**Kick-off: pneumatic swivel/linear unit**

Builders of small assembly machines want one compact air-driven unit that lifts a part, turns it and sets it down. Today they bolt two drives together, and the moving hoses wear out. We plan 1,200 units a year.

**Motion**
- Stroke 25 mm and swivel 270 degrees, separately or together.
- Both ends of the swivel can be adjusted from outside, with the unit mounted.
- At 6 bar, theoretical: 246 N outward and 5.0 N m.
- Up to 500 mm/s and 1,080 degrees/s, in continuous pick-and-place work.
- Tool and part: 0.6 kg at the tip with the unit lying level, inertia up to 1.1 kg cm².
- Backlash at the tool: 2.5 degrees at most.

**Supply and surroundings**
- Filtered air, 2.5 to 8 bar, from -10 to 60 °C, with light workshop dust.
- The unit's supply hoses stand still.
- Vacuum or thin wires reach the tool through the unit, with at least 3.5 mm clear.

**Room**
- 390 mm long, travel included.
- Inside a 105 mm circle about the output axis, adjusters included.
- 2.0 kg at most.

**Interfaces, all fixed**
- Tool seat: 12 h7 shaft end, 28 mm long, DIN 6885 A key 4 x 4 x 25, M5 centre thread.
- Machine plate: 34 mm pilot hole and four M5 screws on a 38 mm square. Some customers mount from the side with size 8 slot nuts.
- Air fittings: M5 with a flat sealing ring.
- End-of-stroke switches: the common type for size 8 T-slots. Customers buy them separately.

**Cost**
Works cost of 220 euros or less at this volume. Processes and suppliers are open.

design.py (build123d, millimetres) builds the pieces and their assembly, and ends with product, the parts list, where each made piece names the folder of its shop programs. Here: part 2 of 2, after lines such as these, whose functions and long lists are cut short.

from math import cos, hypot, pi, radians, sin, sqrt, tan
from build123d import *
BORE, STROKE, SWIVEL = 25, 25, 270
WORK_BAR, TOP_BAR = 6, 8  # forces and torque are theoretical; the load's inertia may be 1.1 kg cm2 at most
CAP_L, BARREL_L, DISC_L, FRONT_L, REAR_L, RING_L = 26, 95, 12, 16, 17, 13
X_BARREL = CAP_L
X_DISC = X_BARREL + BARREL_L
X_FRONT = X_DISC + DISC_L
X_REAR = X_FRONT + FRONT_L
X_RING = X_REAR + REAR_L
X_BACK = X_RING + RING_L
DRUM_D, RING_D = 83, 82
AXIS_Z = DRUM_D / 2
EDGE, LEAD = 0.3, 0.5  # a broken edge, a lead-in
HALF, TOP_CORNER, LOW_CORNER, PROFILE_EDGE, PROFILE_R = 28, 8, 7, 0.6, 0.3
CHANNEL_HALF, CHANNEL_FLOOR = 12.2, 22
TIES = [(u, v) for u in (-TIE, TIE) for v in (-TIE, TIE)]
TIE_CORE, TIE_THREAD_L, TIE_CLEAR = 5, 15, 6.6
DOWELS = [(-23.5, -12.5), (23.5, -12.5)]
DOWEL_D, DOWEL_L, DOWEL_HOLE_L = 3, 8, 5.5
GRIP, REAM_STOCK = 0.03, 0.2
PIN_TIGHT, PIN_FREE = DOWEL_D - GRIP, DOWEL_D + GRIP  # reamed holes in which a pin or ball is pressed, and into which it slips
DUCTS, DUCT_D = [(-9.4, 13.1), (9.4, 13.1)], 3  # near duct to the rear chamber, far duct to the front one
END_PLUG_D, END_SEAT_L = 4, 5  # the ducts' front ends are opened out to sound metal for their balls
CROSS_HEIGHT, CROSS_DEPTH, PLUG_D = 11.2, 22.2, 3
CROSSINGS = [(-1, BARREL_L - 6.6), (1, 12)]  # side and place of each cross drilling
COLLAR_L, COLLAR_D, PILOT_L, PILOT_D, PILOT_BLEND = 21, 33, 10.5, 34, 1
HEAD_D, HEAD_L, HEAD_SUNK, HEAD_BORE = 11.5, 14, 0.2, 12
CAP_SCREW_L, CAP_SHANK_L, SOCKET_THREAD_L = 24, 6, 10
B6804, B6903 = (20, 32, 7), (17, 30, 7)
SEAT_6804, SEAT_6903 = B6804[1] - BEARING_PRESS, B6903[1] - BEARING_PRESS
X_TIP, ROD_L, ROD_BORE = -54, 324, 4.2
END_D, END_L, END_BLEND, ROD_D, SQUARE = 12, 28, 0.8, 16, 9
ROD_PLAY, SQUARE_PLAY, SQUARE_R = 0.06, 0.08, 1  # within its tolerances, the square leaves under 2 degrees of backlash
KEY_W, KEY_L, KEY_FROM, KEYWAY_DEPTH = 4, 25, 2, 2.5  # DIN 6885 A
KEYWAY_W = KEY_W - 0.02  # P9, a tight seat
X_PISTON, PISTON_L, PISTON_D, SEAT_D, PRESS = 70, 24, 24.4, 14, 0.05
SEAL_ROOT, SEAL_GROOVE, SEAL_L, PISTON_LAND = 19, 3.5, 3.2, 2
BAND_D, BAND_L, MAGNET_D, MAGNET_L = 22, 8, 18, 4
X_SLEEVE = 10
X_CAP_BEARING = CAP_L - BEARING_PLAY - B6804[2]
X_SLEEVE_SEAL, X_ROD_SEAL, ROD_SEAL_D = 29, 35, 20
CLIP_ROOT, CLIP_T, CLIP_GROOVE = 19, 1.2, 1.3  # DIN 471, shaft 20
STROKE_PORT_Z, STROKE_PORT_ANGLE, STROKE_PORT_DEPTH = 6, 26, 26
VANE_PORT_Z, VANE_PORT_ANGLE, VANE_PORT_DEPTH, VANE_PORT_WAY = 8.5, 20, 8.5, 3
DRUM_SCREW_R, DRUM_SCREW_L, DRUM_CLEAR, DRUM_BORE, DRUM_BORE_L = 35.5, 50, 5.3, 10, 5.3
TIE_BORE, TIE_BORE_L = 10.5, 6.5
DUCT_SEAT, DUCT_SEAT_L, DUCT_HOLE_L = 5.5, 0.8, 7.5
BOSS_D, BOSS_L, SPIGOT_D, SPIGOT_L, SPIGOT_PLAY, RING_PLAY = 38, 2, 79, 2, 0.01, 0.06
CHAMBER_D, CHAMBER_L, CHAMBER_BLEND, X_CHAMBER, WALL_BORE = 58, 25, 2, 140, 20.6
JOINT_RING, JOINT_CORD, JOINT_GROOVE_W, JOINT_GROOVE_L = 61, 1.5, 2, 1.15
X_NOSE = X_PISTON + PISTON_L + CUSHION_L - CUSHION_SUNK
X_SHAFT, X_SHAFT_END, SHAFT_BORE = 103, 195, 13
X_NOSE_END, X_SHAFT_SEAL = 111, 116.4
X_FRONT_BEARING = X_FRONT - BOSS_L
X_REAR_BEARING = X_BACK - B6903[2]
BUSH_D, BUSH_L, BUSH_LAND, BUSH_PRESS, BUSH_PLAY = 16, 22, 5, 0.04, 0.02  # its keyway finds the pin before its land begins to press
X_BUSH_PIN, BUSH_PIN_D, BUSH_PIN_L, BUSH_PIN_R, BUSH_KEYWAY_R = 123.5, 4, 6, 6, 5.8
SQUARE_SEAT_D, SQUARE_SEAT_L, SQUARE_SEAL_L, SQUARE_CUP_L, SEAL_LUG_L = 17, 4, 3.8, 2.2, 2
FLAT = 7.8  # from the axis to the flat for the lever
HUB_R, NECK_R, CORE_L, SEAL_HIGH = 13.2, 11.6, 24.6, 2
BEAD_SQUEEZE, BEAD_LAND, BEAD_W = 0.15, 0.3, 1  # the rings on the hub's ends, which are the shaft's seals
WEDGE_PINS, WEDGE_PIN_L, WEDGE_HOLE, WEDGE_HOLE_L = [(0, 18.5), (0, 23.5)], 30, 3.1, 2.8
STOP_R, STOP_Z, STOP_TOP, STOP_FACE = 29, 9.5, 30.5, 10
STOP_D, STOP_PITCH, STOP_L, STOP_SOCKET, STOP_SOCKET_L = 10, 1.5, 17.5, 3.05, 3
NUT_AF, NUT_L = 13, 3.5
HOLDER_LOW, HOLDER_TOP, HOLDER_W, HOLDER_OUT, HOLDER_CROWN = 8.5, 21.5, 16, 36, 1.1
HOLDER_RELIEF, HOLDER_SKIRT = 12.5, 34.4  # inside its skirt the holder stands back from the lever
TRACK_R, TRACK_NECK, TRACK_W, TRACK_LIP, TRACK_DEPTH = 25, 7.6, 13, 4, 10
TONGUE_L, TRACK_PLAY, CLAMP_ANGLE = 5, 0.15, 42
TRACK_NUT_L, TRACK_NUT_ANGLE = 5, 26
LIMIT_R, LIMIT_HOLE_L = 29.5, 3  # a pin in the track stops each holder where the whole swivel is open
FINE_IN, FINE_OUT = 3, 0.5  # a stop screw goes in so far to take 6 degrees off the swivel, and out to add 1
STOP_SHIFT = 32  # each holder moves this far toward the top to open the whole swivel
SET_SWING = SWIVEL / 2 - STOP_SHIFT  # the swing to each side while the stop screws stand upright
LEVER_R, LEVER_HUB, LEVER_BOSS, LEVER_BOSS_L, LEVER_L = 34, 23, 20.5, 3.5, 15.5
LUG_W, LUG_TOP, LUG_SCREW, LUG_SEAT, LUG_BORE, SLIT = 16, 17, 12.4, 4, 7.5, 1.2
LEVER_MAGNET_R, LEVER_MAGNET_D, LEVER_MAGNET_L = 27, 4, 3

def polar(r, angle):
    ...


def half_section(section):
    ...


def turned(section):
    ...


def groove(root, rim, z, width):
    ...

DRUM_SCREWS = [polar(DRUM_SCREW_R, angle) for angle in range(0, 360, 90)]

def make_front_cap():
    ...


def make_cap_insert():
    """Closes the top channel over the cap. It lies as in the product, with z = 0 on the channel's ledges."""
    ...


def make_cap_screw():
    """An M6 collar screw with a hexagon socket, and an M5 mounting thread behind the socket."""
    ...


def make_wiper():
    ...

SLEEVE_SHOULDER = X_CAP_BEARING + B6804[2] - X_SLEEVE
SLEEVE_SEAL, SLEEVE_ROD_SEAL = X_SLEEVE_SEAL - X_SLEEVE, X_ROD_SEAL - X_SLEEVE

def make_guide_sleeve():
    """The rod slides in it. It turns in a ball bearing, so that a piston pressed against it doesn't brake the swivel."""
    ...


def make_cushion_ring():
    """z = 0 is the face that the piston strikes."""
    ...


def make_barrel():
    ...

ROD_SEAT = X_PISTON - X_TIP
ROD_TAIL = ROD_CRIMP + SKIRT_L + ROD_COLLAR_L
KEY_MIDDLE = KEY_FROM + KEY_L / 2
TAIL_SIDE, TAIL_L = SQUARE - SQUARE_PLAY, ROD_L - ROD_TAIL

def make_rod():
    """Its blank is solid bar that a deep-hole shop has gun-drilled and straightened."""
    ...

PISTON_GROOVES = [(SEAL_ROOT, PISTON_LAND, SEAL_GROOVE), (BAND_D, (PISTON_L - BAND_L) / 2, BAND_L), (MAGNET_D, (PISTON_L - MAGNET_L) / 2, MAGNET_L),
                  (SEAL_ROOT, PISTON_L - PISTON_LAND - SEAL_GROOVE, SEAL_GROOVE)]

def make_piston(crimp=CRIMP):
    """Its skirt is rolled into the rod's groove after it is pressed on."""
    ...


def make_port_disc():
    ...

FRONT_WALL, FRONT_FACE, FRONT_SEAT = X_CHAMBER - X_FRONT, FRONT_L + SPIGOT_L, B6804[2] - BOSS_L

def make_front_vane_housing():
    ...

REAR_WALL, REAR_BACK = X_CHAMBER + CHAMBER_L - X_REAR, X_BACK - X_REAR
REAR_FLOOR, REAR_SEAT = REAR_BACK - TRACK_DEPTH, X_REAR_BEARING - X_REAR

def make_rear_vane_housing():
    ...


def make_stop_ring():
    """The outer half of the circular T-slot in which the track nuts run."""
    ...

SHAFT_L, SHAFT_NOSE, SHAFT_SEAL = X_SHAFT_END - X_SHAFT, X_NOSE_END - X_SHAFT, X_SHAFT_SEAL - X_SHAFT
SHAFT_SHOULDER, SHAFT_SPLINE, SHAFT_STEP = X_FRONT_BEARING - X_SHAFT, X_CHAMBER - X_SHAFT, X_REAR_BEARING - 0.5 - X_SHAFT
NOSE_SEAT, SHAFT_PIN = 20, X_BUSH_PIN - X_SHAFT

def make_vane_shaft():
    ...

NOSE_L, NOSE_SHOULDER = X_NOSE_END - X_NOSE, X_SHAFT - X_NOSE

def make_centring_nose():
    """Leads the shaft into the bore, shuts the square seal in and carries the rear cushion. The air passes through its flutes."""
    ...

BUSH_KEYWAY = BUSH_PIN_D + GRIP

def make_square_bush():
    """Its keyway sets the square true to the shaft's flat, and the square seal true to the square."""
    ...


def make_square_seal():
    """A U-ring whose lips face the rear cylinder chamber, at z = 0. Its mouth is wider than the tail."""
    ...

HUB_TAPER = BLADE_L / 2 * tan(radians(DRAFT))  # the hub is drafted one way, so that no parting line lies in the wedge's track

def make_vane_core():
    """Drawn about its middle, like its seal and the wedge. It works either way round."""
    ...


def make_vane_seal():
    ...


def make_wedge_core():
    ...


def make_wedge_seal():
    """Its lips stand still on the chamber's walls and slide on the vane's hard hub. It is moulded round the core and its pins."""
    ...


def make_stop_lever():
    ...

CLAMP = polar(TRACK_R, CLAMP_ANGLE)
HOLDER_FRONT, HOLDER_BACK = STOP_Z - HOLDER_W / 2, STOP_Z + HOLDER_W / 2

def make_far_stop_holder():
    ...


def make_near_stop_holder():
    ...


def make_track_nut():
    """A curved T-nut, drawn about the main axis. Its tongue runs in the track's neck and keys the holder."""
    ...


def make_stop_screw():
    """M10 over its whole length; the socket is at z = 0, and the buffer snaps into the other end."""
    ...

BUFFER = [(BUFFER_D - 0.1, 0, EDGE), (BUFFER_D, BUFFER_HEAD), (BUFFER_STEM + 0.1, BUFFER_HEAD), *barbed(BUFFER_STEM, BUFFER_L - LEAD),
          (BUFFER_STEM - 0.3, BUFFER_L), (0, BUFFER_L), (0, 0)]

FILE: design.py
def make_stop_buffer():
    """z = 0 is the face that the lever strikes."""
    with BuildPart() as buffer:
        revolve(half_section(BUFFER), Axis.Z)
    return buffer.part


NUT_CORNER = 0.6
NUT_BLANK = [(NUT_AF, 0), (NUT_AF + 4 * NUT_CORNER, NUT_CORNER), (NUT_AF + 4 * NUT_CORNER, NUT_L - NUT_CORNER), (NUT_AF, NUT_L), (STOP_D, NUT_L), (STOP_D, 0)]


def make_lock_nut():
    with BuildPart() as nut:
        with BuildSketch():
            RegularPolygon(NUT_AF / 2, 6, major_radius=False)
        extrude(amount=NUT_L)
        revolve(half_section(NUT_BLANK), Axis.Z, mode=Mode.INTERSECT)
    return nut.part


# ---------------------------------------------------------------- Bought parts


def make_inner_ring(bore, outside, width):
    # balls, cage and seals are drawn as part of the two rings
    rim = bore + 0.32 * (outside - bore)
    return turned([(rim, 0), (rim, width), (bore, width, EDGE), (bore, 0, EDGE)])


def make_outer_ring(bore, outside, width):
    rim = bore + 0.36 * (outside - bore)
    return turned([(outside, 0, EDGE), (outside, width, EDGE), (rim, width), (rim, 0)])


def make_lip_seal(root, runs_on):
    """A U-ring between a groove's root and the face that it runs on; its lips point to +z."""
    shape = [(0, 0), (0.87, 0), (1.09, 0.9), (0.85, 1), (0.5, 0.45), (0.17, 1), (-0.07, 0.92)]
    return turned([(root + across * (runs_on - root), along * SEAL_L) for across, along in shape])


def make_split_ring(bore, outside, width, gap):
    with BuildPart() as ring:
        revolve(groove(bore, outside, 0, width), Axis.Z)
        Box(gap, outside, width, align=(Align.CENTER, Align.MAX, Align.MIN), mode=Mode.SUBTRACT)
    return ring.part


def make_magnet_half():
    with BuildPart() as half:
        revolve(groove(MAGNET_D + 0.1, BAND_D - 0.2, 0, MAGNET_L - 0.2), Axis.Z)
        split(bisect_by=Plane.YZ.offset(0.2))
    return half.part


def make_circlip():
    with BuildPart() as clip:
        with BuildSketch():
            with Locations((0, -0.5)):
                Circle(CLIP_ROOT / 2 + 2.1)
            with GridLocations(5, 0, 2, 1), Locations((0, CLIP_ROOT / 2 + 1.6)):
                Circle(2)
                Circle(1, mode=Mode.SUBTRACT)
            Circle(CLIP_ROOT / 2, mode=Mode.SUBTRACT)
            Rectangle(1.6, BORE, align=(Align.CENTER, Align.MIN), mode=Mode.SUBTRACT)
        extrude(amount=CLIP_T)
    return clip.part


def make_key():
    with BuildPart() as key:
        with BuildSketch():
            SlotOverall(KEY_L, KEY_W)
        extrude(amount=KEY_W)
        chamfer(key.edges().filter_by(Plane.XY), 0.2)
    return key.part


def make_socket_screw(d, length, head, socket, lobed=False):
    with BuildPart() as screw:
        revolve(half_section([(0, -length), (d, -length, 0.12 * d), (d, 0), (head, 0), (head, d, 0.08 * d), (0, d)]), Axis.Z)
        with BuildSketch(Plane.XY.offset(d)):
            if lobed:
                Circle(socket / 2)
                with PolarLocations(socket / 2 + 0.25, 6):
                    Circle(0.9, mode=Mode.SUBTRACT)
            else:
                RegularPolygon(socket / 2, 6, major_radius=False)
        extrude(amount=-0.55 * d, mode=Mode.SUBTRACT)
    return screw.part


def make_pin(length, d=DOWEL_D):
    return turned([(0, 0), (d, 0, EDGE), (d, length, EDGE), (0, length)])


def make_lever_magnet():
    with BuildPart() as magnet:
        Cylinder(LEVER_MAGNET_D / 2, LEVER_MAGNET_L, align=(Align.CENTER, Align.CENTER, Align.MIN))
    return magnet.part


def make_o_ring(bore, cord):
    with BuildPart() as ring:
        Torus((bore + cord) / 2, cord / 2)
    return ring.part


def make_ball(d):
    with BuildPart() as ball:
        Sphere(d / 2)
    return ball.part


# ---------------------------------------------------------------- Assembly


def at(x, u=0, v=0):
    """A piece whose z runs toward the tail, u to the far side of the axis and v above it."""
    return Location(Plane((x, u, AXIS_Z + v), x_dir=(0, 1, 0), z_dir=(1, 0, 0)))


def back(x, u=0, v=0):
    """The same with its z toward the tip."""
    return at(x, u, v) * Rot(0, 180, 0)


def point(x, u=0, v=0):
    return [x, u, AXIS_Z + v]


def port_point(x, angle, depth):
    u, v = polar(DRUM_D / 2 - depth, 90 - angle)
    return point(x, u, v)


SIDES = (-1, 1)  # near, far
X_VANE = X_CHAMBER + CHAMBER_L / 2
X_STOP = X_BACK + STOP_Z
SEAL_PLAY = (SEAL_GROOVE - SEAL_L) / 2

if __name__ == "__main__":
    cap_screw, cushion, lip_seal = make_cap_screw(), make_cushion_ring(), make_lip_seal(SEAL_ROOT, BORE)
    inner_6804, outer_6804 = make_inner_ring(*B6804), make_outer_ring(*B6804)
    dowel, wedge_pin, duct_ring = make_pin(DOWEL_L), make_pin(WEDGE_PIN_L), make_o_ring(DUCT_SEAT - 2, 1)
    plug, end_plug, magnet_half = make_ball(PLUG_D), make_ball(END_PLUG_D), make_magnet_half()
    barrel_screw, clamp_screw = make_socket_screw(6, 16, 10, 5), make_socket_screw(5, 25, 8.5, 4)
    drum_screw = make_socket_screw(5, DRUM_SCREW_L, 8.5, 4.5, lobed=True)
    track_nut, stop_screw, buffer, lock_nut = make_track_nut(), make_stop_screw(), make_stop_buffer(), make_lock_nut()
    assembly = Compound(children=[
        at(X_BARREL) * make_barrel(),  # Barrel-1
        *[at(X_BARREL + z, side * (HALF - PLUG_D / 2 - 0.1), CROSS_HEIGHT) * plug for side, z in CROSSINGS],  # Duct plug
        *[at(X_BARREL + END_PLUG_D / 2 + 0.3, u, v) * end_plug for u, v in DUCTS],  # End plug
        *[at(x - DOWEL_L / 2, u, v) * dowel for x in (X_BARREL, X_DISC) for u, v in DOWELS],  # Dowel
        at(0) * make_front_cap(),  # Front cap-1
        Location(point(CAP_L / 2, 0, CHANNEL_FLOOR)) * make_cap_insert(),  # Cap insert-1
        *[at(HEAD_SUNK, u, v) * Rot(0, 0, 30) * cap_screw for u, v in TIES],  # Cap screw
        at(-COLLAR_L) * make_wiper(),  # Wiper-1
        at(X_CAP_BEARING) * outer_6804,  # Sleeve bearing outer ring-1
        at(X_CAP_BEARING) * inner_6804,  # Sleeve bearing inner ring-1
        at(X_SLEEVE) * make_guide_sleeve(),  # Guide sleeve-1
        at(X_CAP_BEARING - CLIP_T - 0.05) * make_circlip(),  # Circlip-1
        at(X_SLEEVE_SEAL + SEAL_PLAY) * lip_seal,  # Lip seal-1
        at(X_ROD_SEAL + SEAL_PLAY) * make_lip_seal(ROD_SEAL_D, ROD_D),  # Rod seal-1
        back(X_PISTON - STROKE) * cushion,  # Cushion ring-1
        at(X_TIP) * make_rod(),  # Rod-1
        Location(point(X_TIP + KEY_MIDDLE, 0, END_D / 2 - KEYWAY_DEPTH)) * make_key(),  # Key-1
        at(X_PISTON) * make_piston(),  # Piston-1
        back(X_PISTON + PISTON_LAND + SEAL_GROOVE - SEAL_PLAY) * lip_seal,  # Lip seal-2
        at(X_PISTON + PISTON_L - PISTON_LAND - SEAL_GROOVE + SEAL_PLAY) * lip_seal,  # Lip seal-3
        *[at(X_PISTON + (PISTON_L - MAGNET_L) / 2 + 0.1) * Rot(0, 0, turn) * magnet_half for turn in (90, -90)],  # Magnet half ring
        at(X_PISTON + (PISTON_L - BAND_L) / 2 + 0.1) * Rot(0, 0, 180) * make_split_ring(BAND_D, BORE - 0.1, BAND_L - 0.2, 1.5),  # Guide band-1
        at(X_DISC) * make_port_disc(),  # Port disc-1
        *[at(X_DISC + DUCT_SEAT_L / 2, u, v) * duct_ring for u, v in DUCTS],  # Duct O-ring
        *[at(X_FRONT - TIE_BORE_L, u, v) * barrel_screw for u, v in TIES],  # Barrel screw
        at(X_FRONT) * make_front_vane_housing(),  # Front vane housing-1
        at(X_FRONT + FRONT_FACE - JOINT_GROOVE_L / 2) * make_o_ring(JOINT_RING, JOINT_CORD),  # Housing O-ring-1
        at(X_REAR) * make_rear_vane_housing(),  # Rear vane housing-1
        at(X_REAR + REAR_FLOOR - LIMIT_HOLE_L + EDGE, 0, LIMIT_R) * dowel,  # Limit pin-1
        at(X_RING) * make_stop_ring(),  # Stop ring-1
        *[back(X_DISC + DRUM_BORE_L, u, v) * drum_screw for u, v in DRUM_SCREWS],  # Drum screw
        at(X_VANE) * make_wedge_core(),  # Wedge core-1
        at(X_VANE) * make_wedge_seal(),  # Wedge seal-1
        *[at(X_VANE - WEDGE_PIN_L / 2, u, v) * wedge_pin for u, v in WEDGE_PINS],  # Wedge pin
        at(X_SHAFT) * make_vane_shaft(),  # Vane shaft-1
        Location(point(X_BUSH_PIN, 0, -BUSH_PIN_R - BUSH_PIN_L)) * make_pin(BUSH_PIN_L, BUSH_PIN_D),  # Bush pin-1
        at(X_SHAFT + SQUARE_SEAT_L) * make_square_bush(),  # Square bush-1
        at(X_SHAFT + SQUARE_SEAT_L - SQUARE_SEAL_L) * make_square_seal(),  # Square seal-1
        at(X_NOSE) * make_centring_nose(),  # Centring nose-1
        at(X_PISTON + PISTON_L) * cushion,  # Cushion ring-2
        back(X_SHAFT_SEAL + SEAL_GROOVE - SEAL_PLAY) * lip_seal,  # Lip seal-4
        at(X_FRONT_BEARING) * outer_6804,  # Front bearing outer ring-1
        at(X_FRONT_BEARING) * inner_6804,  # Front bearing inner ring-1
        at(X_REAR_BEARING) * make_outer_ring(*B6903),  # Rear bearing outer ring-1
        at(X_REAR_BEARING) * make_inner_ring(*B6903),  # Rear bearing inner ring-1
        at(X_VANE) * make_vane_core(),  # Vane core-1
        at(X_VANE) * make_vane_seal(),  # Vane seal-1
        at(X_BACK) * make_stop_lever(),  # Stop lever-1
        Location(point(X_STOP, LUG_SEAT, LUG_SCREW), (-90, 0, 0)) * make_socket_screw(4, 12, 7, 3),  # Lever screw-1
        at(X_BACK + LEVER_L - LEVER_MAGNET_L, 0, -LEVER_MAGNET_R) * make_lever_magnet(),  # Lever magnet-1
        at(X_BACK) * make_near_stop_holder(),  # Near stop holder-1
        at(X_BACK) * make_far_stop_holder(),  # Far stop holder-1
        *[at(X_BACK - TRACK_LIP - TRACK_NUT_L) * Rot(0, 0, angle) * track_nut for angle in (180 - CLAMP_ANGLE, CLAMP_ANGLE)],  # Track nut
        *[at(X_BACK + HOLDER_BACK, side * CLAMP[0], CLAMP[1]) * clamp_screw for side in SIDES],  # Clamp screw
        *[Location(point(X_STOP, side * STOP_R, STOP_TOP), (180, 0, 15)) * stop_screw for side in SIDES],  # Stop screw
        *[Location(point(X_STOP, side * STOP_R, STOP_FACE)) * buffer for side in SIDES],  # Stop buffer
        *[Location(point(X_STOP, side * STOP_R, HOLDER_TOP)) * lock_nut for side in SIDES],  # Lock nut
    ])

    def made(name, material, finish, **more):
        return {name: {"folder": name.lower().replace(" ", "_"), "material": material, "finish": finish, **more}}

    def thread(d, pitch, start, end, male=False):
        return {"male": male, "d": d, "pitch": pitch, "from": list(start), "to": list(end)}

    def put(*copies, way=None, travel=None, **more):
        return {"put": list(copies), **({"from": way, "travel": travel} if way else {}), **more}

    def copies(name, *numbers):
        return [f"{name}-{n}" for n in numbers]

    def fine_setting(n, side):
        """The lock nut is run up its stop screw before that screw is turned. The ranges are those of use: both can be screwed right off."""
        name, turns_in, turns_out = side.lower(), 360 * FINE_IN / STOP_PITCH, 360 * FINE_OUT / STOP_PITCH
        screw = {"type": "screw", "at": point(X_STOP, SIDES[n - 1] * STOP_R, HOLDER_TOP), "pitch": STOP_PITCH}
        return [{"name": f"{name} fine setting", **screw, "on": f"{name} stop", "moves": f"{name} stop screw", "axis": DOWN, "range": [-turns_out, turns_in],
                 "after": {f"{name} lock nut": turns_in}, "holds_by": [f"Lock nut-{n}", f"{side} stop holder-1"]},
                {"name": f"{name} lock nut", **screw, "on": f"{name} stop screw", "moves": f"{name} lock nut", "axis": UP, "range": [0, turns_in],
                 "holds_by": [f"Lock nut-{n}", f"{side} stop holder-1"]}]

    def limits(datums, *features):
        return {"general": "ISO 2768-mK", "datums": datums, "features": list(features)}

    def on(r, z):
        """A point on a turned face, clear of holes and flutes."""
        return [*polar(r, 112.5), z]

    def fit(d, z, size, **more):
        return {"at": on(d / 2, z), "size": size, **more}

    def level(at, place, **more):
        return {"at": list(at), "place": place, **more}

    def bores(places, z, d, size, **more):
        return [{"at": [u, v, z], "d": d, "size": size, **more} for u, v in places]

    def flats(across, z, place, **more):
        return [level((*at, z), place, **more) for side in SIDES for at in ((side * across / 2, across / 4), (across / 4, side * across / 2))]

    TIP, TAIL, UP, DOWN, NEAR, FAR = [-1, 0, 0], [1, 0, 0], [0, 0, 1], [0, 0, -1], [0, -1, 0], [0, 1, 0]
    STOPS = ((1, "Near"), (2, "Far"))
    SILVER, STEEL, SEAL = "anodised aluminium", "zinc steel", "#d9a441 plastic"
    LIPS = {"hardness": "80 Shore A", "grease": "pneumatic seal grease, NLGI 2, for life"}
    HOLDER_THREAD = [[thread(STOP_D, STOP_PITCH, (side * STOP_R, HOLDER_TOP, STOP_Z), (side * STOP_R, HOLDER_RELIEF, STOP_Z))] for side in SIDES]
    VANE_NM = WORK_BAR / 10 * CHAMBER_L * ((CHAMBER_D / 2) ** 2 - HUB_R ** 2) / 2000
    PUSH_N = round(WORK_BAR / 10 * (pi * BORE ** 2 / 4 - SQUARE ** 2))

    # Bearing seats are JS7 on their drawn size, which is M7 on the bearing's; journals are a light press, near k5 and k6. Sizes hold after coating.
    GROUND_JOURNAL, TURNED_JOURNAL, P9, SLIDING = [0, 0.01], [0, 0.015], [-0.022, 0.008], {"ra": 0.4}
    DOWEL_FIT, IN_LINE = {"size": "H7", "position": 0.03}, {"position": 0.03}  # together they keep the rod's three guides in line
    TOLERANCES = {
        "Barrel": limits([[0, -15, BARREL_L], on(BORE / 2, BARREL_L / 2)], fit(BORE, BARREL_L / 2, "H9", **SLIDING),
                         *bores(DOWELS, 2, PIN_TIGHT, **DOWEL_FIT), *bores(DOWELS, BARREL_L - 2, PIN_TIGHT, **DOWEL_FIT),
                         *bores(DUCTS, 2, END_PLUG_D - GRIP, "H7")),
        "Front cap": limits([[0, -22, CAP_L], on(SEAT_6804 / 2, CAP_L - 3)], fit(SEAT_6804, CAP_L - 3, "JS7"),
                            fit(PILOT_D, -PILOT_L / 2, "h8", position=0.05), *bores(DOWELS, CAP_L - 2, PIN_FREE, **DOWEL_FIT)),
        "Guide sleeve": limits([on(11, SLEEVE_SHOULDER), on(B6804[0] / 2, SLEEVE_SHOULDER - 3)], fit(B6804[0], SLEEVE_SHOULDER - 3, TURNED_JOURNAL),
                               fit(ROD_D, SLEEVE_SHOULDER, "H7", **IN_LINE, ra=0.8), fit(SEAL_ROOT, SLEEVE_SEAL + 2, "h9"),
                               fit(ROD_SEAL_D, SLEEVE_ROD_SEAL + 2, "H9")),
        "Rod": limits([on(7.2, END_L), on((ROD_D - ROD_PLAY) / 2, ROD_SEAT / 2)], fit(ROD_D - ROD_PLAY, ROD_SEAT / 2, "h7", **SLIDING),
                      fit(END_D, END_L - 1, "h7", position=0.05), fit(SEAT_D + PRESS, ROD_SEAT + PISTON_L / 2, "h6"),
                      {"at": [0, END_D / 2 - 1.5, KEY_FROM + KEY_W / 2], "d": KEYWAY_W, "size": P9},
                      *flats(TAIL_SIDE, ROD_TAIL + TAIL_L / 2, 0.01, **SLIDING)),
        "Piston": limits([on(10, 0), on(SEAT_D / 2, PISTON_L / 2)], fit(SEAT_D, PISTON_L / 2, "H7"),
                         fit(BAND_D, (PISTON_L - BAND_L) / 2 + 1, "h8", **IN_LINE), *[fit(SEAL_ROOT, z + 2, "h9") for _, z, _ in PISTON_GROOVES[::3]]),
        "Port disc": limits([on(21, DISC_L), on(BOSS_D / 2, DISC_L - 1)], fit(BOSS_D, DISC_L - 1, "H7"),
                            *bores(DOWELS, 2, PIN_FREE, **DOWEL_FIT), *[level((u, v + 2, DUCT_SEAT_L), 0.05) for u, v in DUCTS]),
        "Front vane housing": limits([on(36, FRONT_FACE), on((SPIGOT_D - SPIGOT_PLAY) / 2, FRONT_L + 1)], fit(SPIGOT_D - SPIGOT_PLAY, FRONT_L + 1, "h6"),
                                     fit(CHAMBER_D, FRONT_L, "H7", position=0.02, **SLIDING), level(on(20, FRONT_WALL), 0.02, **SLIDING),
                                     level(on(31, FRONT_FACE - JOINT_GROOVE_L), 0.05), fit(SEAT_6804, 2, "JS7", **IN_LINE),
                                     fit(BOSS_D - SPIGOT_PLAY, -1, "h6", **IN_LINE), *bores(WEDGE_PINS, FRONT_WALL - 1, WEDGE_HOLE, "H11", position=0.08)),
        "Rear vane housing": limits([on(31, SPIGOT_L), on(SPIGOT_D / 2, 1)], fit(SPIGOT_D, 1, "H7"),
                                    fit(CHAMBER_D, SPIGOT_L + 2, "H7", position=0.02, **SLIDING), level(on(20, REAR_WALL), 0.02, **SLIDING),
                                    fit(SEAT_6903, REAR_SEAT + 3, "JS7", **IN_LINE), *bores(WEDGE_PINS, REAR_WALL + 1, WEDGE_HOLE, "H11", position=0.08),
                                    *bores([(0, LIMIT_R)], REAR_FLOOR - 1, PIN_TIGHT, "H7")),
        "Vane shaft": limits([on(11, SHAFT_SHOULDER), on(B6804[0] / 2, SHAFT_SHOULDER + 3)], fit(B6804[0], SHAFT_SHOULDER + 3, GROUND_JOURNAL),
                             fit(B6903[0], SHAFT_STEP + 3, GROUND_JOURNAL, position=0.01), fit(BUSH_D, SQUARE_SEAT_L + 3, "H7", **IN_LINE),
                             fit(NOSE_SEAT + PRESS, SHAFT_NOSE / 2, "h7"), fit(SQUARE_SEAT_D, 2, "H9"), fit(SEAL_ROOT, SHAFT_SEAL + 2, "h9"),
                             {"at": [0, -9.5, SHAFT_PIN], "d": BUSH_PIN_D - GRIP, "size": "H7"}, level((0, -FLAT, SHAFT_L - 5), 0.02)),
        "Centring nose": limits([on(9, NOSE_SHOULDER), on(NOSE_SEAT / 2, NOSE_L - 3)], fit(NOSE_SEAT, NOSE_L - 3, "H7")),
        "Square bush": limits([on(7, 0), on((BUSH_D + BUSH_PRESS) / 2, 2)], fit(BUSH_D + BUSH_PRESS, 2, "h6"), fit(BUSH_D - BUSH_PLAY, BUSH_L / 2, "h7"),
                              *flats(SQUARE, BUSH_L / 2, 0.008), *[level((side * BUSH_KEYWAY / 2, -7, BUSH_L / 2), 0.01) for side in SIDES]),
        "Vane core": limits([on(11, -CORE_L / 2)], level(on(11, CORE_L / 2), 0.1)),
        "Vane seal": limits([on(HUB_R + HUB_TAPER - BEAD_LAND / 2, -CHAMBER_L / 2 - BEAD_SQUEEZE)],
                            level(on(HUB_R - HUB_TAPER - BEAD_LAND / 2, CHAMBER_L / 2 + BEAD_SQUEEZE), 0.1)),
    }

    # Air: 2.5 to 8 bar from two 5/2 valves outside the unit; a dump valve ahead of them is the stop circuit. No electric part, board or cable.
    #   near front port - port disc - short duct - near cross drilling - rear chamber: rod out
    #   far front port - port disc - long duct - far cross drilling - front chamber: rod in
    #   rear ports - the vane chamber on either side of the wedge: swivel
    #   the rod's bore - air, vacuum or wires for the tool
    product = {
        "name": "Pneumatic swivel/linear unit",
        "yearly": 1200,
        "pieces": {
            **made("Barrel", "aluminium 6063-T6", SILVER,
                   threads=[thread(6, 1, (u, v, z), (u, v, abs(z - TIE_THREAD_L))) for u, v in TIES for z in (0, BARREL_L)]),
            **made("Front cap", "aluminium 6063-T6", SILVER),
            **made("Cap insert", "ABS", "#d8d8d8 plastic"),
            **made("Cap screw", "free-cutting steel 11SMnPb30", STEEL,
                   threads=[thread(6, 1, (0, 0, HEAD_L + CAP_SHANK_L), (0, 0, HEAD_L + CAP_SCREW_L), True)]),
            **made("Wiper", "TPU", "black plastic"),
            **made("Guide sleeve", "phosphor bronze", "bronze"),
            **made("Cushion ring", "TPU", SEAL),
            **made("Rod", "alloy steel 42CrMo4", "chrome"),
            **made("Piston", "aluminium 6061-T6", "aluminium", set=True),
            **made("Port disc", "aluminium 6061-T6", SILVER),
            **made("Front vane housing", "aluminium 6061-T6", SILVER),
            **made("Rear vane housing", "aluminium 6061-T6", SILVER),
            **made("Stop ring", "aluminium 6061-T6", SILVER),
            **made("Vane shaft", "steel C45", "steel"),
            **made("Centring nose", "aluminium 6061-T6", "aluminium"),
            **made("Square bush", "phosphor bronze", "bronze"),
            **made("Square seal", "TPU", SEAL, **LIPS),
            **made("Vane core", "PA6-GF30", "black plastic"),
            **made("Vane seal", "TPU", SEAL, **LIPS),
            **made("Wedge core", "PA6-GF30", "black plastic"),
            **made("Wedge seal", "TPU", SEAL, **LIPS),
            **made("Stop lever", "aluminium 7075-T6", SILVER),
            **made("Near stop holder", "aluminium 7075-T6", SILVER, threads=HOLDER_THREAD[0]),
            **made("Far stop holder", "aluminium 7075-T6", SILVER, threads=HOLDER_THREAD[1]),
            **made("Track nut", "steel C45", STEEL),
            **made("Stop screw", "free-cutting steel 11SMnPb30", STEEL, threads=[thread(STOP_D, STOP_PITCH, (0, 0, 0), (0, 0, STOP_L), True)]),
            **made("Stop buffer", "TPU", "black plastic", hardness="95 Shore A"),
            **made("Lock nut", "free-cutting steel 11SMnPb30", STEEL, threads=[thread(STOP_D, STOP_PITCH, (0, 0, 0), (0, 0, NUT_L))]),
            **{f"{place} bearing {ring} ring": {"bought": f"BEARING {size}", "grams": grams}
               for place, size in (("Sleeve", 6804), ("Front", 6804), ("Rear", 6903)) for ring, grams in (("inner", 6), ("outer", 12))},
            "Circlip": {"bought": "DIN 471 circlip 20 x 1.2", "material": "spring steel", "finish": "blackened steel", "flexible": True},
            "Lip seal": {"bought": "pneumatic piston lip seal 25 x 19 x 3.2, polyurethane", "material": "TPU", "finish": SEAL},
            "Rod seal": {"bought": "pneumatic rod lip seal 16 x 20 x 3.2, polyurethane", "material": "TPU", "finish": SEAL},
            "Guide band": {"bought": "split guide band 25 x 22 x 7.8, acetal", "material": "acetal (POM)", "finish": "black plastic", "flexible": True},
            "Magnet half ring": {"bought": "MAGNET half ring 21.8 x 18.1 x 3.8, NdFeB N35, axial, north face marked",  # both marks toward the tip
                                 "finish": "chrome", "grams": 1.6},
            "Key": {"bought": "DIN 6885 A parallel key 4 x 4 x 25, zinc plated", "material": "steel C45", "finish": STEEL},
            "Duct plug": {"bought": "BALL 3"},  # with anaerobic sealant, like the end plugs
            "End plug": {"bought": "BALL 4"},
            "Dowel": {"bought": "ISO2338 3x8"},
            "Limit pin": {"bought": "ISO2338 3x8"},
            "Bush pin": {"bought": "ISO2338 4x6"},
            "Wedge pin": {"bought": "ISO2338 3x30"},
            "Duct O-ring": {"bought": "ORING 3.5x1", "material": "rubber NBR"},
            "Housing O-ring": {"bought": "ORING 61x1.5", "material": "rubber NBR"},
            "Barrel screw": {"bought": "ISO4762 M6x16"},  # with medium thread lock, like the cap and drum screws
            "Drum screw": {"bought": "ISO 14579 hexalobular socket cap screw M5x50", "material": "bolt steel 23MnB4", "finish": STEEL,
                           "threads": [thread(5, 0.8, (0, 0, 22 - DRUM_SCREW_L), (0, 0, -DRUM_SCREW_L), True)]},
            "Lever screw": {"bought": "ISO4762 M4x12"},  # 2.8 N m, with medium thread lock
            "Clamp screw": {"bought": "ISO4762 M5x25"},  # 4.5 N m, on a dry track
            "Lever magnet": {"bought": "MAGNET 4x3"},
        },
        "bodies": {
            "housing": ["Barrel-1"],
            "vane": ["Vane shaft-1", "Square bush-1", "Square seal-1", "Centring nose-1", "Cushion ring-2", "Lip seal-4", "Front bearing inner ring-1",
                     "Rear bearing inner ring-1", "Vane core-1", "Vane seal-1", "Stop lever-1", "Lever screw-1", "Lever magnet-1", "Bush pin-1"],
            "rod": ["Rod-1", "Key-1", "Piston-1", "Lip seal-2", "Lip seal-3", *copies("Magnet half ring", 1, 2), "Guide band-1"],
            "sleeve": ["Guide sleeve-1", "Sleeve bearing inner ring-1", "Circlip-1", "Lip seal-1", "Rod seal-1", "Cushion ring-1"],
            **{f"{side.lower()} stop": [f"{side} stop holder-1", f"Track nut-{n}", f"Clamp screw-{n}"] for n, side in STOPS},
            **{f"{side.lower()} stop screw": [f"Stop screw-{n}", f"Stop buffer-{n}"] for n, side in STOPS},
            **{f"{side.lower()} lock nut": [f"Lock nut-{n}"] for n, side in STOPS},
        },
        "joins": [
            *[[copy, "Barrel-1", "press"] for copy in copies("Duct plug", 1, 2) + copies("End plug", 1, 2) + copies("Dowel", 1, 2, 3, 4)],
            ["Limit pin-1", "Rear vane housing-1", "press"], ["Bush pin-1", "Vane shaft-1", "press"],
            *[[copy, "Piston-1", "glue"] for copy in copies("Magnet half ring", 1, 2)],
            ["Cap insert-1", "Front cap-1", "press"], ["Wiper-1", "Front cap-1", "snap"],
            ["Sleeve bearing outer ring-1", "Front cap-1", "press"], ["Sleeve bearing inner ring-1", "Guide sleeve-1", "press"],
            ["Cushion ring-1", "Guide sleeve-1", "snap"], ["Cushion ring-2", "Centring nose-1", "snap"],
            ["Key-1", "Rod-1", "press"], ["Piston-1", "Rod-1", "crimp"],
            ["Square bush-1", "Vane shaft-1", "press"], ["Square seal-1", "Vane shaft-1", "press"], ["Centring nose-1", "Vane shaft-1", "press"],
            ["Front bearing outer ring-1", "Front vane housing-1", "press"], ["Front bearing inner ring-1", "Vane shaft-1", "press"],
            ["Rear bearing outer ring-1", "Rear vane housing-1", "press"], ["Rear bearing inner ring-1", "Vane shaft-1", "press"],
            ["Vane seal-1", "Vane core-1", "overmould"], ["Wedge seal-1", "Wedge core-1", "overmould"],
            *[[copy, "Wedge core-1", "press"] for copy in copies("Wedge pin", 1, 2)],
            ["Stop lever-1", "Vane shaft-1", "clamp"], ["Lever magnet-1", "Stop lever-1", "glue"],
            *[[f"Stop buffer-{n}", f"Stop screw-{n}", "snap"] for n in (1, 2)],
        ],

        "joints": [
            {"name": "swivel", "type": "hinge", "on": "housing", "moves": "vane", "at": point(X_VANE), "axis": TAIL, "range": [-SWIVEL / 2, SWIVEL / 2],
             "after": {"near stop": -STOP_SHIFT, "far stop": STOP_SHIFT}},
            {"name": "stroke", "type": "slide", "on": "vane", "moves": "rod", "at": point(X_PISTON), "axis": TIP, "range": [0, STROKE]},
            # The sleeve has no drive: the piston drags it round while it presses on the front cushion.
            {"name": "sleeve", "type": "hinge", "on": "housing", "moves": "sleeve", "at": point(X_CAP_BEARING + B6804[2] / 2), "axis": TAIL},
            {"name": "near stop", "type": "hinge", "on": "housing", "moves": "near stop", "at": point(X_BACK), "axis": TAIL, "range": [-STOP_SHIFT, SET_SWING],
             "holds_by": ["Track nut-1", "Stop ring-1"]},
            {"name": "far stop", "type": "hinge", "on": "housing", "moves": "far stop", "at": point(X_BACK), "axis": TAIL, "range": [-SET_SWING, STOP_SHIFT],
             "holds_by": ["Track nut-2", "Stop ring-1"]},
            *[joint for n, side in STOPS for joint in fine_setting(n, side)],
        ],
        "stops": [
            {"joint": "swivel", "at": -SWIVEL / 2, "between": ["Stop lever-1", "Stop buffer-1"]},
            {"joint": "swivel", "at": SWIVEL / 2, "between": ["Stop lever-1", "Stop buffer-2"]},
            {"joint": "near stop", "at": -STOP_SHIFT, "between": ["Track nut-1", "Limit pin-1"]},
            {"joint": "far stop", "at": STOP_SHIFT, "between": ["Track nut-2", "Limit pin-1"]},
            {"joint": "stroke", "at": 0, "between": ["Piston-1", "Cushion ring-2"]},
            {"joint": "stroke", "at": STROKE, "between": ["Piston-1", "Cushion ring-1"]},
        ],
        "drives": [
            {"joint": "swivel", "by": ["Rear vane housing-1", "Vane core-1"],
             "rated": round(VANE_NM, 1), "peak": round(VANE_NM * TOP_BAR / WORK_BAR, 1), "speed": 1080},
            # The piston turns with the swivel inside the standing barrel.
            {"joint": "stroke", "by": ["Barrel-1", "Piston-1"], "with": "swivel", "rated": PUSH_N, "peak": round(PUSH_N * TOP_BAR / WORK_BAR), "speed": 500},
        ],
        "tools": [{"on": "Rod-1", "at": point(X_TIP), "payload_kg": 0.6}],
        "order": [
            put("Barrel-1"),
            put("Duct plug-1", way=NEAR, travel=8), put("Duct plug-2", way=FAR, travel=8),
            put("End plug-1", "End plug-2", "Dowel-1", "Dowel-2", way=TIP, travel=10), put("Dowel-3", "Dowel-4", way=TAIL, travel=10),
            {"group": "ported disc", "steps": [put("Port disc-1"), put(*copies("Duct O-ring", 1, 2), way=TIP, travel=5)]},
            put("@ported disc", way=TAIL, travel=15),
            put(*copies("Barrel screw", 1, 2, 3, 4), way=TAIL, travel=30),
            {"group": "sealed wedge", "steps": [
                put("Wedge core-1"), put(*copies("Wedge pin", 1, 2), way=TAIL, travel=35), put("Wedge seal-1", in_place="poured")]},
            # The wedge is laid on the hub from above, so that its lips pass no edge; both are greased and go in together.
            {"group": "vane and wedge", "steps": [put("Vane core-1"), put("Vane seal-1", in_place="poured"), put("@sealed wedge", way=UP, travel=10)]},
            {"group": "vane motor", "steps": [
                put("Vane shaft-1"), put("Bush pin-1", way=DOWN, travel=10),
                put("Square bush-1", way=TIP, travel=30), put("Square seal-1", way=TIP, travel=10), put("Lip seal-4", way=TIP, travel=25),
                put("Centring nose-1", way=TIP, travel=15), put("Cushion ring-2", way=TIP, travel=8),
                put("Front bearing inner ring-1", "Front bearing outer ring-1", way=TAIL, travel=70),
                put("Front vane housing-1", way=TAIL, travel=70),
                put("@vane and wedge", way=TAIL, travel=60), put("Housing O-ring-1", way=TAIL, travel=50),
                put("Rear vane housing-1", way=TAIL, travel=50), put("Limit pin-1", way=TAIL, travel=15),
                put("Rear bearing inner ring-1", "Rear bearing outer ring-1", way=TAIL, travel=30)]},
            put("@vane motor", way=TAIL, travel=45),
            put("Track nut-1", way=[0, -CLAMP[0], CLAMP[1]], travel=30), put("Track nut-2", way=[0, *CLAMP], travel=30),
            put("Stop ring-1", way=TAIL, travel=35),
            put(*copies("Drum screw", 1, 2, 3, 4), way=TIP, travel=60),
            put("Stop lever-1", way=TAIL, travel=25), put("Lever screw-1", way=FAR, travel=20), put("Lever magnet-1", way=TAIL, travel=8),
            {"group": "piston rod", "steps": [
                put("Rod-1"), put("Piston-1", way=TAIL, travel=205),
                put("Magnet half ring-1", way=UP, travel=15), put("Magnet half ring-2", way=DOWN, travel=15), put("Guide band-1", in_place="opened"),
                put("Lip seal-2", way=TIP, travel=130), put("Lip seal-3", way=TAIL, travel=190)]},
            put("@piston rod", way=TIP, travel=250),
            {"group": "cap", "steps": [
                put("Guide sleeve-1"),
                put("Lip seal-1", way=TAIL, travel=20), put("Rod seal-1", way=TAIL, travel=15), put("Cushion ring-1", way=TAIL, travel=8),
                put("Sleeve bearing inner ring-1", "Sleeve bearing outer ring-1", way=TIP, travel=28), put("Circlip-1", way=TIP, travel=20),
                put("Front cap-1", way=TIP, travel=30), put("Wiper-1", way=TIP, travel=10)]},
            put("@cap", way=TIP, travel=105),
            put(*copies("Cap screw", 1, 2, 3, 4), way=TIP, travel=45),
            put("Cap insert-1", way=UP, travel=15), put("Key-1", way=UP, travel=10),
            *[step for n, side in STOPS for step in (
                {"group": f"{side.lower()} stop", "steps": [
                    put(f"Stop screw-{n}"), put(f"Stop buffer-{n}", way=DOWN, travel=8),
                    put(f"{side} stop holder-1", way=DOWN, travel=18), put(f"Lock nut-{n}", way=UP, travel=12)]},
                put(f"@{side.lower()} stop", way=TAIL, travel=25), put(f"Clamp screw-{n}", way=TAIL, travel=30))],
        ],
        "show": [
            {"move": {"swivel": -SET_SWING}, "seconds": 0.7},
            {"move": {"stroke": STROKE}, "seconds": 0.6},
            {"move": {"stroke": 0}, "seconds": 0.6},
            {"move": {"swivel": SET_SWING}, "seconds": 1.1},
            {"move": {"stroke": STROKE}, "seconds": 0.6},
            {"move": {"stroke": 0, "swivel": -SET_SWING}, "seconds": 1.4},
            {"move": {"swivel": 0}, "seconds": 0.7},
        ],
        "tolerances": TOLERANCES,
        "stands": False,
        "mounted": ["Barrel-1"],
        "spec": {
            "grams": 1668,
            "size": [ROD_L, DRUM_D, DRUM_D],
            "celsius": [-10, 60],
            "mates": [["Port disc-1", "M5"], ["Rear vane housing-1", "M5"], ["Rod-1", "M5"]],
            "loads": [{"in": "Barrel-1", "bar": TOP_BAR}, {"in": "Rear vane housing-1", "bar": TOP_BAR}, {"in": "Front vane housing-1", "bar": TOP_BAR},
                      {"joint": "swivel", "newton_metres": round(VANE_NM, 1)}, {"joint": "stroke", "newtons": PUSH_N}],
            "flows": [
                {"of": "air", "bar": TOP_BAR, "in": port_point(X_DISC + STROKE_PORT_Z, -STROKE_PORT_ANGLE, 3),
                 "out": point(X_NOSE - 1, 0, -11.6), "bore": 0.6},
                {"of": "air", "bar": TOP_BAR, "in": port_point(X_DISC + STROKE_PORT_Z, STROKE_PORT_ANGLE, 3),
                 "out": point(X_PISTON - STROKE / 2, 0, 10), "bore": 0.7},
                *[{"of": "air", "bar": TOP_BAR, "in": port_point(X_REAR + VANE_PORT_Z, side * VANE_PORT_ANGLE, 3),
                   "out": point(X_VANE, side * 21, 0), "bore": 2.5} for side in SIDES],
                {"of": "air", "bar": TOP_BAR, "in": point(X_TIP + ROD_L - 3), "out": point(X_TIP + 3), "bore": 4},
            ],
        },
    }
